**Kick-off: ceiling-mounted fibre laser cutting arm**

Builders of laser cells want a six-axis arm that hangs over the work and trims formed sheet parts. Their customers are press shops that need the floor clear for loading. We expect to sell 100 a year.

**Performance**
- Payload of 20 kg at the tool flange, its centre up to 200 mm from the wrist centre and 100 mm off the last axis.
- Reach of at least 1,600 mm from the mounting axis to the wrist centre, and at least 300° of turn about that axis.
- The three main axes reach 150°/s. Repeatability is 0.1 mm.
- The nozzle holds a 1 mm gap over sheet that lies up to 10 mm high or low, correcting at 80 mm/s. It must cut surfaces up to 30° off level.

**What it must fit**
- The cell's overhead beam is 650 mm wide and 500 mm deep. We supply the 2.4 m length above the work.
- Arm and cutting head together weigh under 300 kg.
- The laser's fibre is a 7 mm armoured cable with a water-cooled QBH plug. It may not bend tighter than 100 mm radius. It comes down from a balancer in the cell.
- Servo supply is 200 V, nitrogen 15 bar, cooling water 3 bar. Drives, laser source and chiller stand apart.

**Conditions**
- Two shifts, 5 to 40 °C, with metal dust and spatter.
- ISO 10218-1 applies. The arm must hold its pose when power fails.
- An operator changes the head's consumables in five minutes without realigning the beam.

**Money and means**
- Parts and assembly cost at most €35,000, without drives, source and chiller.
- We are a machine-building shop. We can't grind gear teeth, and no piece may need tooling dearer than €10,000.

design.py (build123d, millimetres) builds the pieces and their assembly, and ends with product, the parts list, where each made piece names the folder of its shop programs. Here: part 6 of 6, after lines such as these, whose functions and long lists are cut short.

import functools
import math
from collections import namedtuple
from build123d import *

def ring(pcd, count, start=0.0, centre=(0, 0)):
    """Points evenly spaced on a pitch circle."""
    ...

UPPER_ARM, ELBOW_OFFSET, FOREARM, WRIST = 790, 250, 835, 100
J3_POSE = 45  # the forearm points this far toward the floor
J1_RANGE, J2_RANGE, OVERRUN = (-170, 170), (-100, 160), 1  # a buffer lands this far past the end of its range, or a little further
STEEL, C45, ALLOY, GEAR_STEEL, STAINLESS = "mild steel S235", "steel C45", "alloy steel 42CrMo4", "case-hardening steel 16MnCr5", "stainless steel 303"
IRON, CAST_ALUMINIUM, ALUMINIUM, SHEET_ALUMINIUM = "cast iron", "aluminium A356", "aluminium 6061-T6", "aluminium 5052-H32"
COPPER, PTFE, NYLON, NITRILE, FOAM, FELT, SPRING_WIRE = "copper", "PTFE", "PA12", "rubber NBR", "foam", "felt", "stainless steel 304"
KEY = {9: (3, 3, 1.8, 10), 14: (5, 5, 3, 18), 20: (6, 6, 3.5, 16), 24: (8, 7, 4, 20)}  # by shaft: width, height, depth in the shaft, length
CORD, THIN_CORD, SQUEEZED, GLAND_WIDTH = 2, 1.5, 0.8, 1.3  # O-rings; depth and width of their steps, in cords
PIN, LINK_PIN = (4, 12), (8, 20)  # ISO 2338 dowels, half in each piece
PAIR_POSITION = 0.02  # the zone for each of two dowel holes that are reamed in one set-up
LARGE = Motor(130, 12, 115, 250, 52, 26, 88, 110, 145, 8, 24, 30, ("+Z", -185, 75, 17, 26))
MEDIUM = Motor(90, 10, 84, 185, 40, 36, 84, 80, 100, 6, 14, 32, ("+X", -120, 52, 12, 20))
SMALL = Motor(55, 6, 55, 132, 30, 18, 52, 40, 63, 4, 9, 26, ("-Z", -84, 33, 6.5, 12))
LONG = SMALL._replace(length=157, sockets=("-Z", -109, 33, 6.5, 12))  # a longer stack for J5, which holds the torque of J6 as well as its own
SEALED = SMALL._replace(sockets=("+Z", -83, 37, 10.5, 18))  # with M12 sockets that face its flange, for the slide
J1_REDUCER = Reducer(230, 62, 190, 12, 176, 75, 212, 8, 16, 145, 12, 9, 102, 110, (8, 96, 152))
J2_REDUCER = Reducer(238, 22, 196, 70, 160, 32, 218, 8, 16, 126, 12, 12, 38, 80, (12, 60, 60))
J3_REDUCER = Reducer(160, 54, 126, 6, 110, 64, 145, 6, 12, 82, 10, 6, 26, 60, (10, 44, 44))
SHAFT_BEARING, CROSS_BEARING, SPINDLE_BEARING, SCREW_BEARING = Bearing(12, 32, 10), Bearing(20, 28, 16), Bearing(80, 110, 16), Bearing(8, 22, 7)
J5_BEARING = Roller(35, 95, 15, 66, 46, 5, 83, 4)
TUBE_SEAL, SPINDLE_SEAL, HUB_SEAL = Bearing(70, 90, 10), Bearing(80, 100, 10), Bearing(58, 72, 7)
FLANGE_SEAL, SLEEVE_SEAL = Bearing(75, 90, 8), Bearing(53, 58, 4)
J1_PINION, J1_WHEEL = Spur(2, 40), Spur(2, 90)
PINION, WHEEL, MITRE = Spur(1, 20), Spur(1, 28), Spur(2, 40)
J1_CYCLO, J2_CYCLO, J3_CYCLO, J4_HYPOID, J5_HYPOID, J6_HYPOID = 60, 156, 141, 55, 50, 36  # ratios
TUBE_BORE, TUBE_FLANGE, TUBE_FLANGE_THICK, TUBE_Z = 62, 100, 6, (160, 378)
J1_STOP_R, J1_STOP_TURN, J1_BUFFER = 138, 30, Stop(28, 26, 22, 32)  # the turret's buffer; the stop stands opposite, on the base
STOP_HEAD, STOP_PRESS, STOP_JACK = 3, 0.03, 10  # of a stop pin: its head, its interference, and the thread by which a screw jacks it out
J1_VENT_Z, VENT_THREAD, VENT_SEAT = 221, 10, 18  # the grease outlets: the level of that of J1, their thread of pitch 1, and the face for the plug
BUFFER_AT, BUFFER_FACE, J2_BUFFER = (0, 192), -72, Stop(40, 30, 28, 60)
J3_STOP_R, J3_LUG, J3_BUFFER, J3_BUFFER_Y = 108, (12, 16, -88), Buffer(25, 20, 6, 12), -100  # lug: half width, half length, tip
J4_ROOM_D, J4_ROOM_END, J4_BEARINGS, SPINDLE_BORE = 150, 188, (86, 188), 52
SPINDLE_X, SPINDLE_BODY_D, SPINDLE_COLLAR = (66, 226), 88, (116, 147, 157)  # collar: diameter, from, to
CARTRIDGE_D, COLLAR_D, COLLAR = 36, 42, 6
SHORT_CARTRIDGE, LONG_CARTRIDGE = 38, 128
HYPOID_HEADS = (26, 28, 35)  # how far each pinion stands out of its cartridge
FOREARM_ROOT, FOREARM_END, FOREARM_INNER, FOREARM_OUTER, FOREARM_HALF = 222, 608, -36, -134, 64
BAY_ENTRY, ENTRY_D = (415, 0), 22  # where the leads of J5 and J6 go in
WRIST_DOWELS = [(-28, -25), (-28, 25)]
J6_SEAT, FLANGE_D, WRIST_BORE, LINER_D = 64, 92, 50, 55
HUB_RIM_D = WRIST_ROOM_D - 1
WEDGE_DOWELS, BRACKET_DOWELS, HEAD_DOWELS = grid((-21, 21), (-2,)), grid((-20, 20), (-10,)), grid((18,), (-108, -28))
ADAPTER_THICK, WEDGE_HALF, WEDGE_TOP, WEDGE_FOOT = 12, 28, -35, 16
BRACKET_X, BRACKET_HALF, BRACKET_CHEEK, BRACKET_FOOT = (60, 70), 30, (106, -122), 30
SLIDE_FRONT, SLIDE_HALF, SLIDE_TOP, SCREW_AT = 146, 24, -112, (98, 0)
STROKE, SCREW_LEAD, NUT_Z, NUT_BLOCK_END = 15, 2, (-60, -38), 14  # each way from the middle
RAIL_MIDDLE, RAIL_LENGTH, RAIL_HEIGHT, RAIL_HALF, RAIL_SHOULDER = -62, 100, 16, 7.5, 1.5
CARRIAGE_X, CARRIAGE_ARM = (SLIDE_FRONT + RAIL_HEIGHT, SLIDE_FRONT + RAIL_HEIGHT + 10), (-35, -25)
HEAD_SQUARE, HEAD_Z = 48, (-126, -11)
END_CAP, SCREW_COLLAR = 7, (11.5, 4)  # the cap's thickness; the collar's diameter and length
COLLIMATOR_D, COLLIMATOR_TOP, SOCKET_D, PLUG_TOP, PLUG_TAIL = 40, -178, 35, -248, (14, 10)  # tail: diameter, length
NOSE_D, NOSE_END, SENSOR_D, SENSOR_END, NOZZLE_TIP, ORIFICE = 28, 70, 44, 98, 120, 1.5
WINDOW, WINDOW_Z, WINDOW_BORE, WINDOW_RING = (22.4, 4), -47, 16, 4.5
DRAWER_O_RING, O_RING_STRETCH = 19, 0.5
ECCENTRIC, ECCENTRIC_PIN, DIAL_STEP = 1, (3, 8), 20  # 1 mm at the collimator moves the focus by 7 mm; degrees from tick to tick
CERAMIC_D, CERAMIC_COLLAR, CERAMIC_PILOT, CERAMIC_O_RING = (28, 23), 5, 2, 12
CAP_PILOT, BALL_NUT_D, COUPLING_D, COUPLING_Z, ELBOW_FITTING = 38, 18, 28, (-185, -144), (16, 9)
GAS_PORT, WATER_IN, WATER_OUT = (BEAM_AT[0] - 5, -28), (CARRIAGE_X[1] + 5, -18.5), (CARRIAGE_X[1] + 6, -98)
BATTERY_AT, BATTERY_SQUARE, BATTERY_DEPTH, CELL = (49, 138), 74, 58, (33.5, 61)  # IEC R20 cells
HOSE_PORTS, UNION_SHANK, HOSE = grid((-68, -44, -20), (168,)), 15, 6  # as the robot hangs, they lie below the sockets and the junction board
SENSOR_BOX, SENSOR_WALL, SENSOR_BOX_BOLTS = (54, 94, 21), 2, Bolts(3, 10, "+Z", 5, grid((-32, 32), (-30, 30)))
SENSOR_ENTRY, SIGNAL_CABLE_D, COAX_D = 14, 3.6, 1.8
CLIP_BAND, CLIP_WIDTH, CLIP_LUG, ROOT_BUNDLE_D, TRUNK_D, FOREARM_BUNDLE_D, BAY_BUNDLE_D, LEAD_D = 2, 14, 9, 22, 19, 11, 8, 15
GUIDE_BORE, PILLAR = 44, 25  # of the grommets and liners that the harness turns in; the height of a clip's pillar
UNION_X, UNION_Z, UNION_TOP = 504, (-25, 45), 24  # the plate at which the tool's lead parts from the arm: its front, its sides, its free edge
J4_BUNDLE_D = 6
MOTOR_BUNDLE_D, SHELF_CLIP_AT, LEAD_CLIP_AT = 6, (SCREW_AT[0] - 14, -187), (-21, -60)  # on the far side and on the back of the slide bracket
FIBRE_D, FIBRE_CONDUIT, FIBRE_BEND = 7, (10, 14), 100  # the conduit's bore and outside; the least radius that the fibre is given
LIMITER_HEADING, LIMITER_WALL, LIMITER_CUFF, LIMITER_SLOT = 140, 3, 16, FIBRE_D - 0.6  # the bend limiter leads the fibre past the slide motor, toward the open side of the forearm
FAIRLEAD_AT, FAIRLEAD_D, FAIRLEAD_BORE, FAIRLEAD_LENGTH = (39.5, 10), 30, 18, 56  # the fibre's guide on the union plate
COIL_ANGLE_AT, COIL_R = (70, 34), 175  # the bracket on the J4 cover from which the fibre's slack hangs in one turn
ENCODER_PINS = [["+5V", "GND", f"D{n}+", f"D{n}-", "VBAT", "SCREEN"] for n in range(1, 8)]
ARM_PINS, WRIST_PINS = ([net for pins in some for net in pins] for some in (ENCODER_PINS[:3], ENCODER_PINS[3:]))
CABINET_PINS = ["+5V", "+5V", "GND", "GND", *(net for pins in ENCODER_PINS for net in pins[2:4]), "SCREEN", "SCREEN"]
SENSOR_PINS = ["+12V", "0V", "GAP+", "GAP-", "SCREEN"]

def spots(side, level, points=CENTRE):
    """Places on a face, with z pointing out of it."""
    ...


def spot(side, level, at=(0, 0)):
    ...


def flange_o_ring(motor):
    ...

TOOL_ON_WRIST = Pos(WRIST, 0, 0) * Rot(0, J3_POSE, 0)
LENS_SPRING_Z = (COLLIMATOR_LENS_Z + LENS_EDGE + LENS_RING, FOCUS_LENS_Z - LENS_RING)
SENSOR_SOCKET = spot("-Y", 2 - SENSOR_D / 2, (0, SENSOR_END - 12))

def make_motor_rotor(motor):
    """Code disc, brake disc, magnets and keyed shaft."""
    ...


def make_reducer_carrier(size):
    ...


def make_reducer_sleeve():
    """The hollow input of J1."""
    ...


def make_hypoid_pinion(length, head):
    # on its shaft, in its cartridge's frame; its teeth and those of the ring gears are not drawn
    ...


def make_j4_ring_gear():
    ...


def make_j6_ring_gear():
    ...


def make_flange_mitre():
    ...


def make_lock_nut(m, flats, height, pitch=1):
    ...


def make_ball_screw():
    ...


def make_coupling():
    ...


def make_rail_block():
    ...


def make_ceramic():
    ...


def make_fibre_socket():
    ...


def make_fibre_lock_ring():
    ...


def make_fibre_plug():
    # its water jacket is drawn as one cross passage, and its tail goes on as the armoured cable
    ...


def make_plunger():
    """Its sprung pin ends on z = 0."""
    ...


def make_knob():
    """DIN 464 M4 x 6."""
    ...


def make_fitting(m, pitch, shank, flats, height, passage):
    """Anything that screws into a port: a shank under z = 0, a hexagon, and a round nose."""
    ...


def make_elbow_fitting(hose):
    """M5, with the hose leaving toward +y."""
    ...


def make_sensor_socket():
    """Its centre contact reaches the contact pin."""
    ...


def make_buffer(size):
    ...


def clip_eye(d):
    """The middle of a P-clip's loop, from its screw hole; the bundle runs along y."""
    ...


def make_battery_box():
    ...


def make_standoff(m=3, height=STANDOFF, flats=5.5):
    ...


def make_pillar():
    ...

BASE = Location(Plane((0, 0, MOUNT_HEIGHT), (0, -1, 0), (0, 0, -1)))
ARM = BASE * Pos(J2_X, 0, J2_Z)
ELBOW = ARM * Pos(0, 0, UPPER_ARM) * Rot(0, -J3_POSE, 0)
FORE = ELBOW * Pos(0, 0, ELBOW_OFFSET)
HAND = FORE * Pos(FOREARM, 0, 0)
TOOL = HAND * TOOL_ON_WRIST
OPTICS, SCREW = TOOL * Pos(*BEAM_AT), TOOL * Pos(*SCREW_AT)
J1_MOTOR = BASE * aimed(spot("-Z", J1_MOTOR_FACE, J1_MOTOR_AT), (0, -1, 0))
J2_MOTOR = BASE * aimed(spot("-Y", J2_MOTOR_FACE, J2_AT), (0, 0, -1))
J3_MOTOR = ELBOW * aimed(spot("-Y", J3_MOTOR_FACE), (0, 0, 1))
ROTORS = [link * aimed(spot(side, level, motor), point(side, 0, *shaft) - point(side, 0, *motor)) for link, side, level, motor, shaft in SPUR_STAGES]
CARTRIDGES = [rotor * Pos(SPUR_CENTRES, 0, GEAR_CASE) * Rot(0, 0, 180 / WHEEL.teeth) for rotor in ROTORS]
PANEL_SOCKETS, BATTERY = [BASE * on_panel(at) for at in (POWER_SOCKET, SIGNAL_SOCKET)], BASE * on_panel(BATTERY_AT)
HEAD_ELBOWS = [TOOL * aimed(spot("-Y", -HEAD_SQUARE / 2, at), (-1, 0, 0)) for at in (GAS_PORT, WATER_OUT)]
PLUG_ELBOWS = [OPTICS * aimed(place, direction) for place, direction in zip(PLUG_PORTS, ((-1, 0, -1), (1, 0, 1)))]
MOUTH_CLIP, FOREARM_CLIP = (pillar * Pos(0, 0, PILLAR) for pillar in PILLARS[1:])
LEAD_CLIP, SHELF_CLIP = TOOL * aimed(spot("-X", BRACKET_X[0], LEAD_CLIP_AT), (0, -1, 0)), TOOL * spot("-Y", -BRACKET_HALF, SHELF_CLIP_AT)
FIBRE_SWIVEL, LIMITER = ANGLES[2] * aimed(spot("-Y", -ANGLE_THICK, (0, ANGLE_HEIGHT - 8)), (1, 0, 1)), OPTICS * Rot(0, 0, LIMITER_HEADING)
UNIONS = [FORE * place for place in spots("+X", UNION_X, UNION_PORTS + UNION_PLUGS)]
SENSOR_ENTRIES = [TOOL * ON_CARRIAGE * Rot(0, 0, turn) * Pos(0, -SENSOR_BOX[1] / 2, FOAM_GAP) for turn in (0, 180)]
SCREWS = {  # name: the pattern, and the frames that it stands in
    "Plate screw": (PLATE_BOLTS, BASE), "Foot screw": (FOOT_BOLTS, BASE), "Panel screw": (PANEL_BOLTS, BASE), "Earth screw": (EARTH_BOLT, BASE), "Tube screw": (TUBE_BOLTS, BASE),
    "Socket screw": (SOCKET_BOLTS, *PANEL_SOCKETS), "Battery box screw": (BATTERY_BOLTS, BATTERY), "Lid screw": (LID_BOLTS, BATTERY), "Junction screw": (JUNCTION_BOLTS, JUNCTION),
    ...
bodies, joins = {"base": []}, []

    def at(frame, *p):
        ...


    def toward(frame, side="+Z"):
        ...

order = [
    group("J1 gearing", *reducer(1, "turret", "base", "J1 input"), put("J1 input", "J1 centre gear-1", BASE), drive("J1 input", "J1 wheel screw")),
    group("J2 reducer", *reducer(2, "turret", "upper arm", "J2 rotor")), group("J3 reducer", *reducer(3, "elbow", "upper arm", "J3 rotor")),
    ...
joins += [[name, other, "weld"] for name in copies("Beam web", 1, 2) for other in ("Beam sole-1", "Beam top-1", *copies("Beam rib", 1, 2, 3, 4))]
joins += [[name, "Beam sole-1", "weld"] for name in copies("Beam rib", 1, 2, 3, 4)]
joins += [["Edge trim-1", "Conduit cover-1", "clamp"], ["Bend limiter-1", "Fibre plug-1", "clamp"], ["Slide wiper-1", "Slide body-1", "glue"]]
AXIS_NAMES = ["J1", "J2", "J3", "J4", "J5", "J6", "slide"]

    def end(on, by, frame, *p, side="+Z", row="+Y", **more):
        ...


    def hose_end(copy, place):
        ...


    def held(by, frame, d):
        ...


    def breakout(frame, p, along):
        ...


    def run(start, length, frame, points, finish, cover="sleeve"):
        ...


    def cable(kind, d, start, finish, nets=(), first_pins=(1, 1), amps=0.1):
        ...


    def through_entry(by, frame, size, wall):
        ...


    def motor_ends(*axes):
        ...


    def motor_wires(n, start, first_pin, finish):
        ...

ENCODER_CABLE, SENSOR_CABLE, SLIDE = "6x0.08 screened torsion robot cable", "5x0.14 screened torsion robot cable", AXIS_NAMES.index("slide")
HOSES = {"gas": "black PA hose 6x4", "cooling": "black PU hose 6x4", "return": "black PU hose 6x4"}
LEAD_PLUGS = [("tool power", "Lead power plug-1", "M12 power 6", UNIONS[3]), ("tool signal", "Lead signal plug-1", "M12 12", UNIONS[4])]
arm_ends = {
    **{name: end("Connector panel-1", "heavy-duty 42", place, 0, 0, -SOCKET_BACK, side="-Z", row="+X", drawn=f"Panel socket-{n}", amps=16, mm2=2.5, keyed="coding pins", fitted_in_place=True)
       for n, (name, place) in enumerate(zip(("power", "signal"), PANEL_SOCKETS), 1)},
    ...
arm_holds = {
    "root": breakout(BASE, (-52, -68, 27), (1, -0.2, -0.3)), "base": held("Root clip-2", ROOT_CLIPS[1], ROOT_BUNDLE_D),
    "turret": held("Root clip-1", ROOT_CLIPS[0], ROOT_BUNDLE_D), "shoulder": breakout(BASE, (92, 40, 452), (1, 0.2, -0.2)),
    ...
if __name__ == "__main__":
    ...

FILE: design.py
    arm_runs = [
        *(run(name, length, BASE, [], "root", None) for name, length in (("power", 180), ("signal", 120), ("arm encoders", 150), ("wrist encoders", 150), ("panel earth", 160),
                                                                         ("gas port", 190), ("cooling port", 195), ("return port", 200))),
        run("signal", 80, BASE, [], "cabinet", "twisted"), run("root", 43, BASE, [], "base"),
        run("base", 570, BASE, [(55, -62, 26), (90, -5, 40), (55, 35, 75), (8, 12, 125), (0, 0, 175), (0, 0, 360)], "turret"),  # the cores lie loose in the sleeve, and twist by 300 degrees a metre
        run("turret", 95, BASE, [], "J1 power"), run("turret", 115, BASE, [], "J1 encoder", None), run("turret", 160, BASE, [(25, 15, 490)], "shoulder"),
        run("shoulder", 135, BASE, [], "J2 power"), run("shoulder", 135, BASE, [], "J2 encoder", None),
        run("turret", 375, BASE, [(-70, -12, 505), (-150, -40, 460), (-160, -90, 385)], "clip 1"),
        run("clip 1", 540, BASE, [(-80, -225, 368), (30, -280, 400), (130, -260, 500)], "clip 2"),
        run("clip 2", 110, ARM, [], "arm earth", None), run("clip 2", 324, ARM, [], "clip 3"), run("clip 3", 262, ARM, [], "clip 4"),
        run("clip 4", 465, ARM, [(-60, -235, 780), (-130, -240, 845), (-165, -185, 900)], "clip 5"),
        run("clip 5", 115, ELBOW, [], "elbow"), run("elbow", 105, ELBOW, [], "J3 power"), run("elbow", 115, ELBOW, [], "J3 encoder", None),
        run("elbow", 125, ELBOW, [], "entry"), run("entry", 185, ELBOW, [(70, 45, 60), (64, 40, 10), (76, 35, -22)], "J4 power"),
        run("entry", 200, ELBOW, [(74, 64, 60), (62, 75, 10), (74, 75, -26)], "J4 encoder", None),
        run("clip 5", 405, FORE, [(60, -8, -8), (250, -8, -8)], "forearm"), run("forearm", 90, FORE, [], "bay"),
        *(run("bay", length, FORE, [], name, None) for name, length in (("J5 power", 130), ("J5 encoder", 125), ("J6 power", 145), ("J6 encoder", 150))),
        run("forearm", 105, FORE, [], "tool power"), run("forearm", 110, FORE, [], "tool signal"),
        run("clip 5", 555, FORE, [(-24, -10, -4), (-4, 30, 4), (36, 22, 10), (70, 0, 11), (240, -2, 11), (350, 8, 36)], "hoses", None),
        *(run("hoses", length, FORE, [], f"{name} union", None) for name, length in zip(HOSES, (50, 58, 58))),
    ]
    # The tool's lead is a wear part: it comes off alone, between the union plate and the head. It runs through the hollow wrist, twists with J6,
    # and draws what J5 needs from a bight behind the wedge
    LEAD_WAY = [*((TOOL_ON_WRIST.inverse() * Pos(*p)).position for p in ((-130, 2, 14), (20, 0, 4), (WRIST + 5, 0, 2))), (16, -20, 26), (22, -54, 22), (42, -56, -16)]
    # The fibre's way: one hanging turn behind J4, then the spindle, the fairlead, and one arc from the conduit cover's mouth to the head
    FIBRE_WAY = [*((x, y, z) for (x, z), y in zip(ring(2 * COIL_R, 8, 0, (-0.7 * COIL_R, COIL_R)), range(50, 7, -7))),
                 (SPINDLE_X[0], 9, -5), (250, 9, -5), (400, 28, 4), (UNION_X, *FAIRLEAD_AT), (595, 43, 10), (650, 52, -6), (692, 70, -58), (719, 92, -126), (742, 106, -207)]
    TO_BALANCER = FIBRE_SWIVEL * Pos(clip_eye(FIBRE_CONDUIT[1])) * Pos(COIL_R, 0) * Rot(0, 0, -25) * Pos(-COIL_R, 0)  # it leans back, clear of turret and beam
    CONDUIT = f"conduit {FIBRE_CONDUIT[0]}"
    tool_ends = {
        **{name: end("Union plate-1", kind, place, 0, 0, 12, drawn=copy, fitted_in_place=True) for name, copy, kind, place in LEAD_PLUGS},
        **{f"{name} union": end(f"Bulkhead fitting-{n}", "fitting", place, 0, 0, 14) for n, (name, place) in enumerate(zip(HOSES, UNIONS), 4)},
        **motor_ends(SLIDE), "sensor": {"board": "Sensor board-1", "ref": "J1"},
        "gas": hose_end("Gas elbow-1", HEAD_ELBOWS[0]), "return": hose_end("Water elbow-1", HEAD_ELBOWS[1]), "cooling": hose_end("Water elbow-2", PLUG_ELBOWS[0]),
    }
    tool_holds = {
        "mouth": held("Lead clip-2", MOUTH_CLIP, LEAD_D), "lead": held("Lead clip-1", LEAD_CLIP, LEAD_D), "shelf": held("Shelf clip-1", SHELF_CLIP, MOTOR_BUNDLE_D),
        "head": {"tie": "Collimator tube-1", **breakout(OPTICS, (-23.5, 2, -170), (0, 0, 1))}, "entry": through_entry("Sensor entry-1", SENSOR_ENTRIES[0], SENSOR_ENTRY, SENSOR_WALL),
    }
    tool_runs = [
        *(run(name, length, FORE, [], "mouth", cover) for name, length, cover in (("tool power", 65, "sleeve"), ("tool signal", 60, None), ("gas union", 60, None), ("cooling union", 60, None), ("return union", 66, None))),
        run("mouth", 570, TOOL, LEAD_WAY, "lead"),
        run("lead", 142, TOOL, [(62, -41, -112)], "shelf"), run("shelf", 50, TOOL, [], "slide power"), run("shelf", 56, TOOL, [], "slide encoder", None),
        run("lead", 195, TOOL, [(72, -52, -104), (135, -36, -128)], "head", None), run("head", 59, TOOL, [], "cooling", None),
        run("lead", 205, TOOL, [(80, -56, -112), (150, -46, -146)], "return", None), run("lead", 215, TOOL, [(80, -62, -96), (150, -62, -100)], "gas", None),
        run("lead", 150, TOOL, [(88, -46, -130)], "entry", None), run("entry", 22, TOOL, [], "sensor", None),
    ]
    harnesses = [
        {"name": "Arm", "after": "Lug screw-1", "ends": arm_ends, "holds": arm_holds, "runs": arm_runs,
         "wires": [*(wire for n, axis in enumerate([*AXIS_NAMES[:SLIDE], "tool"]) for wire in motor_wires(n, "power", 6 * n + 1, f"{axis} power")),
                   *([net, f"signal.{k}", f"cabinet.{k}", "AWG26 PTFE " + {"+5V": "red", "GND": "black", "SCREEN": "grey"}.get(net, "blue" if "+" in net else "violet"), 0.35] for k, net in enumerate(CABINET_PINS, 1)),
                   ["PE", "panel earth.1", "arm earth.1", "AWG16 flex PTFE 600 V green-yellow"]],
         "cables": [*(cable(ENCODER_CABLE, SIGNAL_CABLE_D, plug, "tool signal" if n == SLIDE else f"{AXIS_NAMES[n]} encoder", ENCODER_PINS[n], (6 * k + 1, 1))
                      for plug, axes in (("arm encoders", range(3)), ("wrist encoders", range(3, 7))) for k, n in enumerate(axes)),
                    cable(SENSOR_CABLE, SIGNAL_CABLE_D, "signal", "tool signal", SENSOR_PINS, (len(CABINET_PINS) + 1, 7), 0.05),
                    *(cable(kind, HOSE, f"{name} port", f"{name} union") for name, kind in HOSES.items())]},
        {"name": "Tool lead", "after": "Lug screw-1", "ends": tool_ends, "holds": tool_holds, "runs": tool_runs, "wires": motor_wires(SLIDE, "tool power", 1, "slide power"),
         "cables": [cable(ENCODER_CABLE, SIGNAL_CABLE_D, "tool signal", "slide encoder", ENCODER_PINS[SLIDE]), cable(SENSOR_CABLE, SIGNAL_CABLE_D, "tool signal", "sensor", SENSOR_PINS, (7, 1), 0.05),
                    *(cable(kind, HOSE, f"{name} union", name) for name, kind in HOSES.items())]},
        {"name": "Fibre", "after": "Fairlead screw-1",
         "ends": {"source": {"by": "open", "body": "elbow", "at": at(TO_BALANCER), "out": toward(TO_BALANCER, "-Y")},
                  "plug": end("Fibre plug-1", "mould", OPTICS, 0, 0, PLUG_TOP, side="-Z", drawn="Fibre plug-1")},  # the plug comes on the fibre
         "holds": {"elbow": held("Fibre swivel-1", FIBRE_SWIVEL, FIBRE_CONDUIT[1]),
                   "cuff": {"by": "Bend limiter-1", **breakout(LIMITER, (FIBRE_BEND + LIMITER_CUFF / 2, 0, PLUG_TOP - FIBRE_BEND), (1, 0, 0))}},
         "runs": [run("source", 76, FORE, [], "elbow", CONDUIT), run("elbow", 2140, FORE, FIBRE_WAY, "cuff", CONDUIT),
                  run("cuff", 165, LIMITER, [(x, 0, z) for x, z in ring(2 * FIBRE_BEND, 24, 0, (FIBRE_BEND, PLUG_TOP))[17:12:-1]], "plug", None)],
         "cables": [cable("black armoured process fibre with 2x0.14 interlock cores", FIBRE_D, "source", "plug", ["INTERLOCK OUT", "INTERLOCK BACK"], amps=0.02)]},
        {"name": "Water link", "after": "Head screw-1",  # the water cools the QBH plug first, then the block
         "ends": {"plug": hose_end("Water elbow-3", PLUG_ELBOWS[1]), "block": end("Water fitting-1", "fitting", TOOL * spot("-Z", HEAD_Z[0], WATER_IN), 0, 0, 14)},
         "runs": [run("plug", 87, TOOL, [], "block", None)], "cables": [cable("black PU hose 6x4", HOSE, "plug", "block")]},
        {"name": "Battery", "after": "Junction screw-1",
         "ends": {"box": end("Battery box-1", "lead", BATTERY, 0, 0, -BATTERY_DEPTH, side="-Z", pitch=3), "board": {"board": "Junction board-1", "ref": "J3"}},
         "runs": [run("box", 125, BASE, [(-92, 65, 95)], "board", "twisted")],
         "wires": [["CELLS", "box.1", "board.1", "AWG24 red", 0.01], ["GND", "box.2", "board.2", "AWG24 black", 0.01]]},
        {"name": "Nozzle", "after": "Head screw-1",
         "ends": {"board": {"board": "Sensor board-1", "ref": "J2"}, "socket": end("Sensor socket-1", "SMA", OPTICS * SENSOR_SOCKET, 0, 0, 5, row="+X", exit=toward(TOOL, "-Z"))},
         "holds": {"entry": through_entry("Coax entry-1", SENSOR_ENTRIES[1], SENSOR_ENTRY, SENSOR_WALL)},
         "runs": [run("board", 22, TOOL, [], "entry", None), run("entry", 125, TOOL, [], "socket", None)], "cables": [cable("coax", COAX_D, "board", "socket", ["NOZZLE", "GUARD"], amps=0.01)]},
    ]

    # ======== Pieces
    YELLOW, BLACK, ORANGE = "#f0a91a paint", "#242424 paint", "#ff7020 paint"
    BLACK_ANODISED, BLUE_ANODISED, SILVER = "#202020 anodised aluminium", "#3a6ea8 anodised aluminium", "anodised aluminium"

    def threads(part):
        return [{"male": f.kind == "thread", "d": f.sizes["d"], "pitch": f.sizes["pitch"], "from": at(place), "to": at(place, 0, 0, -f.sizes["depth"])}
                for f in part.features if f.kind in ("tap", "inner thread", "thread") for place in f.places]

    def made(material, finish, *names):
        folders = {name: name.lower().replace(" ", "_") for name in names}
        return {name: {"folder": folder, "material": material, "finish": finish, "threads": threads(globals()["make_" + folder]())} for name, folder in folders.items()}

    def bought(what, material, finish, grams, part=None):
        return {"bought": what, "material": material, "finish": finish, "grams": grams, **({"threads": threads(part)} if part else {})}

    def servo(name, size, rating, grams, cap="#b3202a plastic"):
        what = f"AC servo motor {size.square} mm, 200 V, {rating}, with 24 V spring brake and battery-backed absolute encoder"
        return {f"{name} motor stator": bought(what, "steel", BLACK, round(0.54 * grams)), f"{name} motor brake": bought(what, "steel", BLACK, round(0.2 * grams)),
                f"{name} motor encoder": bought(what, "plastic", cap, round(0.03 * grams)), f"{name} motor rotor": bought(what, "steel", "ground steel", round(0.23 * grams), make_motor_rotor(size))}

    def cycloidal(axis, size, what, grams, sleeve=None):
        return {f"{axis} reducer case": bought(what, "steel", BLACK, grams[0]), f"{axis} reducer carrier": bought(what, "steel", "blackened steel", grams[1], make_reducer_carrier(size)),
                f"{axis} reducer input": bought(what, "steel", "ground steel", grams[2], sleeve)}

    def hypoid(axis, ratio, pinion, wheel, grams):
        what = f"high-ratio hypoid reducer component set, {ratio} to 1, hardened and lapped"
        return {f"{axis} hypoid pinion": bought(what, "steel", "ground steel", grams[0], pinion), f"{axis} ring gear": bought(what, "steel", "ground steel", grams[1], wheel)}

    def rings(name, what, outer, inner, finish="ground steel"):
        return {f"{name} outer ring": bought(what, "bearing steel", finish, outer), f"{name} inner ring": bought(what, "bearing steel", finish, inner)}

    O_RINGS = {"Tube": TUBE_SEAL.bore, "J1 output": J1_REDUCER.o_ring, "J1 case": J1_REDUCER.spigot, "J2 output": J2_REDUCER.o_ring, "J2 case": J2_REDUCER.spigot,
               "J3 output": J3_REDUCER.o_ring, "J3 case": J3_REDUCER.spigot,
               "J4 cover": J4_ROOM_D, "J5 cover": J5_BEARING.d, "Hub": HUB_RIM_D, "Liner": LINER_D, "Window": WINDOW_BORE, "Drawer": DRAWER_O_RING, "Ceramic": CERAMIC_O_RING}
    THIN_O_RINGS = {"Cartridge": COLLAR_D, "Large motor": flange_o_ring(LARGE), "Medium motor": flange_o_ring(MEDIUM), "Small motor": flange_o_ring(SMALL)}
    pieces = {
        **made(STEEL, ORANGE, "Beam web", "Beam top", "Beam rib"), **made(STEEL, "#666666 paint", "Beam sole"),
        **made(STEEL, BLACK, "Mounting plate", "Connector panel", "Cable bracket", "Clamp lug", "Union plate"), **made(C45, "blackened steel", "J1 stop"), **made(IRON, BLACK, "Base"), **made(IRON, YELLOW, "Turret"),
        **made(CAST_ALUMINIUM, YELLOW, "Upper arm", "Elbow housing", "J4 motor cover", "Forearm", "Wrist base", "Wrist housing"),
        **made(SHEET_ALUMINIUM, YELLOW, "J2 cover", "J2 index", "J3 cover", "Cable duct", "Conduit cover", "Hatch cover"),
        **made(ALUMINIUM, YELLOW, "J4 cover", "J5 cover", "Wrist gear case"), **made(NYLON, "grey plastic", "Sensor cover"), **made(NYLON, "#242424 plastic", "Bend limiter", "Fairlead"),
        **made(ALLOY, "grey steel", "J1 centre gear", "J1 pinion", "Motor pinion", "Spur wheel"), **made(GEAR_STEEL, "steel", "Cross shaft"),
        **made(NITRILE, "black rubber", "Hatch gasket"), **made(FOAM, "black rubber", "J4 motor gasket", "Sensor gasket"), **made(FELT, "grey felt", "Slide wiper"),
        **made(ALLOY, "blackened steel", "Cable tube", "J4 spindle", "J5 hub", "Tool flange", "J1 stop pin", "J2 stop pin", "J2 clamp ring"), **made(ALLOY, "steel", "Wrist sleeve"),
        **made(STEEL, "steel", "Cartridge shim", "Spindle shim", "J5 shim", "Cross shim"),
        **made(C45, "steel", "Short cartridge", "Long cartridge", "Short spacer", "Long spacer", "Slide spacer"), **made(PTFE, "white plastic", "Wrist liner", "Spindle liner", "Adapter liner"),
        **made(ALUMINIUM, BLACK_ANODISED, "Tool adapter", "Tool wedge", "Slide bracket", "Lens ring", "Focusing cell"), **made(ALUMINIUM, BLUE_ANODISED, "Slide body", "Bearing cap"),
        **made(ALUMINIUM, SILVER, "J4 gear case", "Carriage", "Head block", "Window drawer", "Collimator tube", "Nose tube", "Sensor body"), **made(SHEET_ALUMINIUM, SILVER, "Rail guard"),
        **made(STAINLESS, "stainless steel", "Collimator cell", "Focus dial", "Window ring", "Lock ring"), **made(SPRING_WIRE, "stainless steel", "Lens spring"),
        **made(COPPER, "chrome", "Nozzle"), **made("FR4", "green plastic", "Junction board", "Sensor board"),

        **servo("Large", LARGE, "2.5 kW, 10 N m, 12 A", 11500), **servo("Medium", MEDIUM, "1 kW, 3.6 N m, 5.5 A", 4300),
        **servo("Small", SMALL, "400 W, 0.95 N m, 2.4 A", 1500), **servo("Long", LONG, "600 W, 1.43 N m, 3.6 A", 1950),
        **servo("Slide", SEALED, "200 W, 0.64 N m, 1.4 A, IP67", 1300, "black plastic"),
        **cycloidal("J1", J1_REDUCER, f"hollow cycloidal reducer, {J1_CYCLO} to 1, 980 N m, with main bearing and seal", (8200, 9300, 1700), make_reducer_sleeve()),
        **cycloidal("J2", J2_REDUCER, f"two-stage cycloidal reducer, {J2_CYCLO} to 1, 1600 N m, with main bearing and seal", (8400, 13400, 700)),
        **cycloidal("J3", J3_REDUCER, f"two-stage cycloidal reducer, {J3_CYCLO} to 1, 412 N m, with main bearing and seal", (3700, 3900, 200)),
        **hypoid("J4", J4_HYPOID, make_hypoid_pinion(SHORT_CARTRIDGE, HYPOID_HEADS[0]), make_j4_ring_gear(), (85, 790)),
        **hypoid("J5", J5_HYPOID, make_hypoid_pinion(LONG_CARTRIDGE, HYPOID_HEADS[1]), None, (160, 200)),
        **hypoid("J6", J6_HYPOID, make_hypoid_pinion(LONG_CARTRIDGE, HYPOID_HEADS[2]), make_j6_ring_gear(), (175, 460)),
        "Cross mitre gear": bought("mitre gear, module 2, 40 teeth, hardened and lapped as a pair, with a bolted web", "steel", "ground steel", 240),
        "Flange mitre gear": bought("mitre gear, module 2, 40 teeth, hardened and lapped as a pair, bore 55 with ground, tapped hub", "steel", "ground steel", 480, make_flange_mitre()),
        **rings("Shaft bearing", "angular contact ball bearing 7201 B, 12 x 32 x 10, 40 degrees, dynamic 7.6 kN, static 3.8 kN", 24, 12),
        **rings("Slide bearing", "sealed angular contact ball bearing 708 A, 8 x 22 x 7, 30 degrees, dynamic 3.3 kN, static 1.45 kN", 8, 4),
        **rings("Cross bearing", "needle roller bearing NK 20/16, 20 x 28 x 16, static 24.5 kN", 19, 8),
        **rings("Thrust bearing", "thrust needle bearing AXK 2035 with two AS washers, static 38 kN", 5, 10),
        **rings("Spindle bearing", "deep groove ball bearing 6916 C4, 80 x 110 x 16, static 24 kN", 220, 160),
        **rings("J5 bearing", "crossed roller bearing 35 x 95 x 15 with screw holes, static 22.3 kN", 371, 249),
        **rings("J6 bearing", "sealed crossed roller bearing 58 x 108 x 13 with screw holes, static 25 kN", 370, 230, "blackened steel"),
        **{name: bought(f"rotary shaft seal {s.bore} x {s.d} x {s.width}, type A, nbr", "rubber", "black rubber", grams)
           for name, s, grams in (("Tube seal", TUBE_SEAL, 55), ("Spindle seal", SPINDLE_SEAL, 62), ("Hub seal", HUB_SEAL, 22), ("Flange seal", FLANGE_SEAL, 32))},
        "Sleeve seal": bought("thin-section rotary lip seal {} x {} x {}, fkm".format(*SLEEVE_SEAL), "rubber", "black rubber", 3),
        **{f"{name} O-ring": {"bought": f"ORING {d}x{cord}"} for sizes, cord in ((O_RINGS, CORD), (THIN_O_RINGS, THIN_CORD)) for name, d in sizes.items()},
        **{f"{name} key": bought("parallel key DIN 6885 {4} {0} x {1} x {3}".format(*KEY[shaft], form), "steel", "steel", grams)
           for name, shaft, form, grams in (("Large", LARGE.shaft, "A", 8), ("Medium", MEDIUM.shaft, "A", 3), ("Small", SMALL.shaft, "A", 0.7), ("Cross", CROSS_BEARING.bore, "B", 4.5))},
        **{f"{name} washer": bought(f"heavy washer {kind}", "steel", "zinc steel", grams) for name, kind, grams in (("J1 pinion", "DIN 6340 M10", 17), ("Shaft end", "DIN 7349 M4", 1.2))},
        "Cross shaft washer": bought("shaft end washer 6.5 x 28 x 3", "steel", "zinc steel", 14), "Earth washer": bought("serrated washer DIN 6798 A M6", "steel", "zinc steel", 0.3),
        **{f"{name} washer": bought(f"hardened washer ISO 7092 M{m}, 300 HV", "steel", "blackened steel", grams) for name, m, grams in (("J3 output", 10, 2), ("Forearm", 6, 0.8))},
        **{name: {"bought": f"ISO4762 M{bolts.m}x{bolts.length}", "finish": "blackened steel"} for name, (bolts, *_) in SCREWS.items()},
        "Foot dowel": {"bought": "ISO2338 12x24"}, "Dowel": {"bought": "ISO2338 5x12"}, "Set screw": {"bought": "ISO4026 M4x8"},
        **{name: {"bought": "ISO2338 {}x{}".format(*size)} for name, size in (("Link dowel", LINK_PIN), ("Locating pin", PIN), ("Eccentric pin", ECCENTRIC_PIN))},
        "Centring screw": {"bought": "ISO4026 M4x8"}, "Spring plunger": bought("spring plunger M4, stroke 1.5, 10 N", "stainless steel", "stainless steel", 0.6, make_plunger()),
        "Drawer knob": bought("knurled thumb screw DIN 464 M4 x 6", "stainless steel", "stainless steel", 8, make_knob()),
        "Pinion nut": {"bought": "ISO4035 M12x1"}, "Slide lock nut": {"bought": "ISO4035 M8x1"}, "Limiter nut": {"bought": "ISO4032 M3"},
        "Panel nut": bought("thin panel nut M12x1, hexagon 17, 4 thick, brass", "brass", "nickel", 5, make_lock_nut(12, 17, 4)),
        "Standoff": bought("hexagon standoff M3 x 6, male and female", "brass", "brass", 1, make_standoff()),
        "Clip pillar": bought(f"hexagon standoff M5 x {PILLAR}, male and female", "steel", "blackened steel", 16, make_pillar()),
        "Ball screw": bought("ball screw and nut 10 x 2, thread 104 long, 2.4 kN", "bearing steel", "bright steel", 80, make_ball_screw()),
        "Ball nut": bought("ball screw and nut 10 x 2, thread 104 long, 2.4 kN", "bearing steel", "grey steel", 55),
        "Rail": bought("profile rail and carriage miniature 15, long, 100 long, 6.37 kN", "bearing steel", "ground steel", 106),
        "Rail block": bought("profile rail and carriage miniature 15, long, 100 long, 6.37 kN", "bearing steel", "ground steel", 92, make_rail_block()),
        "Coupling": bought("bellows coupling with set screw hubs, bores 9 and 6, 2 N m", "aluminium", BLACK_ANODISED, 45, make_coupling()),
        "End cap": bought(f"sealing end cap {CAP_PILOT} x {END_CAP}, nbr on steel", "rubber", "black rubber", 9),
        **{name: bought(f"urethane tube {size.d} x {size.pin}, 90 Shore A, {size.height - STOP_HEAD} long", "rubber", "black rubber", grams) for name, size, grams in (("J1 buffer", J1_BUFFER, 7), ("Buffer", J2_BUFFER, 21))},
        "J3 buffer": bought("urethane stop buffer {} x {} on a steel core with M{} stud".format(*J3_BUFFER), "rubber", "black rubber", 20, make_buffer(J3_BUFFER)),
        "Grease nipple": bought("grease nipple DIN 71412 A M6", "steel", "zinc steel", 3, make_fitting(6, 1, 5.5, 7, 10, 0)),
        "Grease plug": bought("screw plug M10 x 1 with sealing ring", "steel", "zinc steel", 10, make_fitting(VENT_THREAD, 1, 8, 14, 4, 0)),
        "Oil plug": bought("screw plug M10 x 1 with sealing ring", "steel", "zinc steel", 10, make_fitting(10, 1, 8, 14, 4, 0)),
        "Sight glass": bought("oil sight glass M10 x 1", "PC", "clear", 2, make_fitting(10, 1, 7, 14, 5, 0)),
        "Panel socket": bought("heavy-duty bulkhead socket, size 10 B with one side lever, modular, 42 poles, 250 V, eight of 16 A and the rest of 10 A", "aluminium", "grey paint", 190),
        "Battery box": bought("panel battery box for four D cells, 6 V", "ABS", "black plastic", 90, make_battery_box()), "Battery lid": bought("lid of the panel battery box", "ABS", "black plastic", 16),
        "Cell": bought("alkaline cell D (LR20), 1.5 V", "steel", "grey steel", 140),
        "Bulkhead fitting": bought("bulkhead hose union M12 x 1, hose 6, 20 bar", "brass", "nickel", 18, make_fitting(12, 1, UNION_SHANK, 15, 14, HOSE)),
        "Lead power plug": bought("panel plug M12 power, 6 poles, 630 V, with cable gland", "brass", "nickel", 22, make_fitting(12, 1, UNION_SHANK, 17, 12, 0)),
        "Lead signal plug": bought("screened panel plug M12, 12 poles, with cable gland", "brass", "nickel", 18, make_fitting(12, 1, UNION_SHANK, 15, 12, 0)),
        "Water fitting": bought("push-in fitting M5, hose 6", "brass", "nickel", 4, make_fitting(5, 0.8, 4, 10, 14, 2.5)),
        **{f"{name} elbow": bought(f"all-metal push-in swivel elbow M5, hose {HOSE}, 20 bar", "brass", "nickel", 12, make_elbow_fitting(HOSE)) for name in ("Gas", "Water")},
        "Sensor socket": bought("coaxial socket M5 with insulated screen and sprung centre contact", "brass", "nickel", 2, make_sensor_socket()),
        "Contact pin": bought("sprung contact pin 3 x 15 in an insulating sleeve", "brass", "brass", 0.5),
        "Grommet": bought(f"open cable grommet {TUBE_BORE} / {GUIDE_BORE}", "rubber", "black rubber", 33),
        "Bay grommet": bought(f"split cable grommet {ENTRY_D} / {BAY_BUNDLE_D}", "rubber", "black rubber", 4),
        **{f"{name} entry": bought(f"split square cable grommet {size} / {d}", "rubber", "black rubber", grams)
           for name, size, d, grams in (("Cable", ENTRY_D, J4_BUNDLE_D, 4), ("Sensor", SENSOR_ENTRY, SIGNAL_CABLE_D, 2), ("Coax", SENSOR_ENTRY, COAX_D, 2))},
        **{name: bought(f"P-clip {d} mm, rubber-lined steel, M5", "steel", "black rubber", d)
           for name, d in (("Root clip", ROOT_BUNDLE_D), ("Trunk clip", TRUNK_D), ("Forearm clip", FOREARM_BUNDLE_D), ("Lead clip", LEAD_D), ("Shelf clip", MOTOR_BUNDLE_D))},
        "Fibre swivel": bought(f"swivel holder for conduit {FIBRE_CONDUIT[0]}, M5, whose rib holds the conduit lengthwise and lets it turn", "plastic", "black plastic", 3),
        "Edge trim": bought("clip-on edge trim for 2 mm sheet, 245 long", "rubber", "black rubber", 8),
        "Collimating lens": bought("fused silica lens 25.4, f 75, coated for 1070 nm", "glass", "clear", 4), "Focusing lens": bought("fused silica lens 25.4, f 200, coated for 1070 nm", "glass", "clear", 4),
        "Protective window": bought("fused silica protective window 22.4 x 4", "glass", "clear", 3.5),
        "Ceramic insulator": bought("ceramic nozzle holder 28 mm with M11 steel insert, wired to a contact on its back", "ceramic", "white plastic", 18, make_ceramic()),
        "Fibre plug": bought("water-cooled QBH plug of the process fibre, with two interlock rings", "stainless steel", "stainless steel", 140, make_fibre_plug()),
        "Fibre socket": bought("QBH receiver with cone seat, dust seal and two interlock contacts", "stainless steel", "stainless steel", 190, make_fibre_socket()),
        "Fibre lock ring": bought("bayonet ring of the QBH receiver, with detent", "stainless steel", "stainless steel", 38, make_fibre_lock_ring()),
    }

    # ======== Tolerances
    def dowel_pairs(places):
        return {"features": [{"at": at(place, 0, 0, -PIN[1] / 4), "size": "H7", "position": PAIR_POSITION} for place in places]}

    tolerances = {
        "Forearm": dowel_pairs(spots("+X", FOREARM_END, WRIST_DOWELS)), "Wrist gear case": dowel_pairs(spots("-X", FOREARM_END, WRIST_DOWELS)),
        "Tool adapter": dowel_pairs(spots("+X", WRIST + ADAPTER_THICK, WEDGE_DOWELS)),
        "Tool wedge": dowel_pairs([TOOL_ON_WRIST.inverse() * place for place in spots("-X", WRIST + ADAPTER_THICK, WEDGE_DOWELS)] + spots("+X", BRACKET_X[0], BRACKET_DOWELS)),
        "Slide bracket": dowel_pairs(spots("-X", BRACKET_X[0], BRACKET_DOWELS)),
        "Carriage": dowel_pairs(spots("+X", CARRIAGE_X[1], HEAD_DOWELS)), "Head block": dowel_pairs(spots("-X", CARRIAGE_X[1], HEAD_DOWELS)),
    }

    # ======== Joints
    def hinge(name, on, moves, frame, side="+Z", limits=None):
        return {"name": name, "type": "hinge", "on": on, "moves": moves, "at": at(frame), "axis": toward(frame, side), **({"range": list(limits)} if limits else {})}

    def unit(follows, driver, ratio, *between):
        return {"follows": follows, "drive": driver, "ratio": ratio, "between": list(between), "unit": True}

    def mesh(follows, driver, ratio, *between):
        return {"follows": follows, "drive": driver, "ratio": ratio, "between": list(between)}

    def axis_drive(joint, size, n, rated, peak, speed, **more):
        return {"joint": joint, "by": [f"{size} motor stator-{n}", f"{size} motor rotor-{n}"], "rated": rated, "peak": peak, "speed": speed, "brake": True, **more}

    product = {
        "name": "Ceiling-mounted six-axis fibre laser cutting robot",
        "yearly": 100,
        "pieces": pieces,
        "bodies": bodies,
        "joins": joins,

        "joints": [
            hinge("J1", "base", "turret", BASE, "+Z", J1_RANGE),
            # the robot's own range; under this plate and with this tool the controller's zones end J2 at 148 and the fold of J3 at -115
            hinge("J2", "turret", "upper arm", ARM, "+Y", J2_RANGE),
            hinge("J3", "upper arm", "elbow", ELBOW, "-Y", (-90 - J3_POSE, 180 - J3_POSE)),
            hinge("J4", "elbow", "forearm", FORE, "+X", (-200, 200)),
            # the robot's own ranges; with this tool on, J6 is free while J5 is within 55, and beyond that the controller's zones keep the slide motor and the tool's lead off the forearm;
            # further zones bar the poses in which the slide motor would overbend the fibre, in jogging too
            # J5 has its whole range only once J6 has turned the slide motor to the open side of the wrist; at J6 = 0 the motor meets the forearm at about +64
            {**hinge("J5", "forearm", "wrist", HAND, "+Y", (-140, 140)), "after": {"J6": 90}},
            hinge("J6", "wrist", "flange", HAND, "+X", (-270, 270)),
            {"name": "height", "type": "slide", "on": "flange", "moves": "head", "at": at(TOOL, SLIDE_FRONT + 8, 0, RAIL_MIDDLE), "axis": toward(TOOL), "range": [-STROKE, STROKE]},
            hinge("J1 input", "turret", "J1 input", BASE), hinge("J1 rotor", "turret", "J1 rotor", J1_MOTOR, "-Z"),
            hinge("J2 rotor", "turret", "J2 rotor", J2_MOTOR, "-Z"), hinge("J3 rotor", "elbow", "J3 rotor", J3_MOTOR),
            *(hinge(f"J{n} {part}", link, f"J{n} {part}", places[n - 4]) for n, link in ((4, "elbow"), (5, "forearm"), (6, "forearm")) for part, places in (("pinion", CARTRIDGES), ("rotor", ROTORS))),
            hinge("cross shaft", "wrist", "cross shaft", HAND, "+Y"), hinge("ball screw", "flange", "ball screw", SCREW),
        ],
        "stops": [{"joint": "height", "at": end, "between": ["Carriage-1", "Slide body-1"]} for end in (-STROKE, STROKE)],
        "springs": [{"copy": "Lens spring-1", **{key: ["head", at(OPTICS, 0, 0, z)] for key, z in zip(("from", "to"), LENS_SPRING_Z)}}],
        "couples": [
            unit("J1 input", "J1", -J1_CYCLO, "J1 reducer input-1", "J1 reducer carrier-1"), mesh("J1 rotor", "J1 input", -J1_WHEEL.teeth / J1_PINION.teeth, "J1 pinion-1", "J1 centre gear-1"),
            unit("J2 rotor", "J2", J2_CYCLO, "J2 reducer input-1", "J2 reducer carrier-1"), unit("J3 rotor", "J3", -J3_CYCLO, "J3 reducer input-1", "J3 reducer carrier-1"),
            mesh("cross shaft", "J6", 1, "Cross mitre gear-1", "Flange mitre gear-1"),
            *(unit(f"J{n} pinion", driver, ratio, f"J{n} hypoid pinion-1", f"J{n} ring gear-1") for n, driver, ratio in ((4, "J4", J4_HYPOID), (5, "J5", J5_HYPOID), (6, "cross shaft", J6_HYPOID))),
            *(mesh(f"J{n} rotor", f"J{n} pinion", -WHEEL.teeth / PINION.teeth, f"Motor pinion-{n - 3}", f"Spur wheel-{n - 3}") for n in (4, 5, 6)),
            unit("ball screw", "height", -360 / SCREW_LEAD, "Ball screw-1", "Ball nut-1"),
        ],
        "drives": [
            axis_drive("J1", "Large", 1, 980, 2450, 195), axis_drive("J2", "Large", 2, 1320, 3900, 175), axis_drive("J3", "Medium", 1, 412, 1030, 180),
            # J5 holds its own 44 N m of load and the 22 of J6; where their speeds add, the controller keeps the J6 motor under 6000 rpm
            axis_drive("J4", "Small", 1, 50, 150, 360), axis_drive("J5", "Long", 1, 69, 138, 360), axis_drive("J6", "Small", 2, 32, 96, 550, **{"with": "J5"}),
            axis_drive("height", "Slide", 1, 600, 1800, 100),
        ],
        "tools": [{"on": "Tool flange-1", "at": at(HAND, WRIST, 0, 0), "payload_kg": 20}],
        "tolerances": tolerances,
        "harnesses": harnesses,
        "order": order,
        "show": [
            {"move": {"J1": -50, "J2": 25, "J3": 10, "J5": -15, "height": -STROKE}, "seconds": 1.2},
            {"move": {"height": 10}, "seconds": 0.4},
            {"move": {"J1": -15, "J2": 38, "J3": 38, "J4": 25, "J5": 5, "J6": -15}, "seconds": 1.1, "steady": True},
            {"move": {"J1": 30, "J2": 30, "J3": 20, "J4": -25, "J5": -10, "J6": 45}, "seconds": 1.2, "steady": True},
            {"move": {"J1": 45, "J2": 5, "J3": -15, "J4": 0, "J5": -20, "J6": 0}, "seconds": 1, "steady": True},
            {"move": {"height": -STROKE}, "seconds": 0.3},
            {"move": {"J1": 0, "J2": 0, "J3": 0, "J5": 0, "height": 0}, "seconds": 1},
        ],
        "stands": False,
        "mounted": ["Beam top-1", "Beam sole-1"],  # the beam runs on to the columns of the cell
        "spec": {
            "grams": 250000 + 6000 + 555000,
            "volts": 200,
            "flows": [{"of": "nitrogen", "bar": 15, "in": at(HEAD_ELBOWS[0], 0, ELBOW_FITTING[0] - 2, ELBOW_FITTING[1]), "out": at(OPTICS, 0, 0, NOZZLE_TIP - 1), "bore": ORIFICE},
                      {"of": "water", "bar": 3, **{port: at(place, 0, ELBOW_FITTING[0] - 2, ELBOW_FITTING[1]) for port, place in zip(("in", "out"), PLUG_ELBOWS)}, "bore": 2},
                      {"of": "water", "bar": 3, "in": at(TOOL, *WATER_IN, HEAD_Z[0] - 12), "out": at(HEAD_ELBOWS[1], 0, ELBOW_FITTING[0] - 2, ELBOW_FITTING[1]), "bore": 2}],
        },
    }
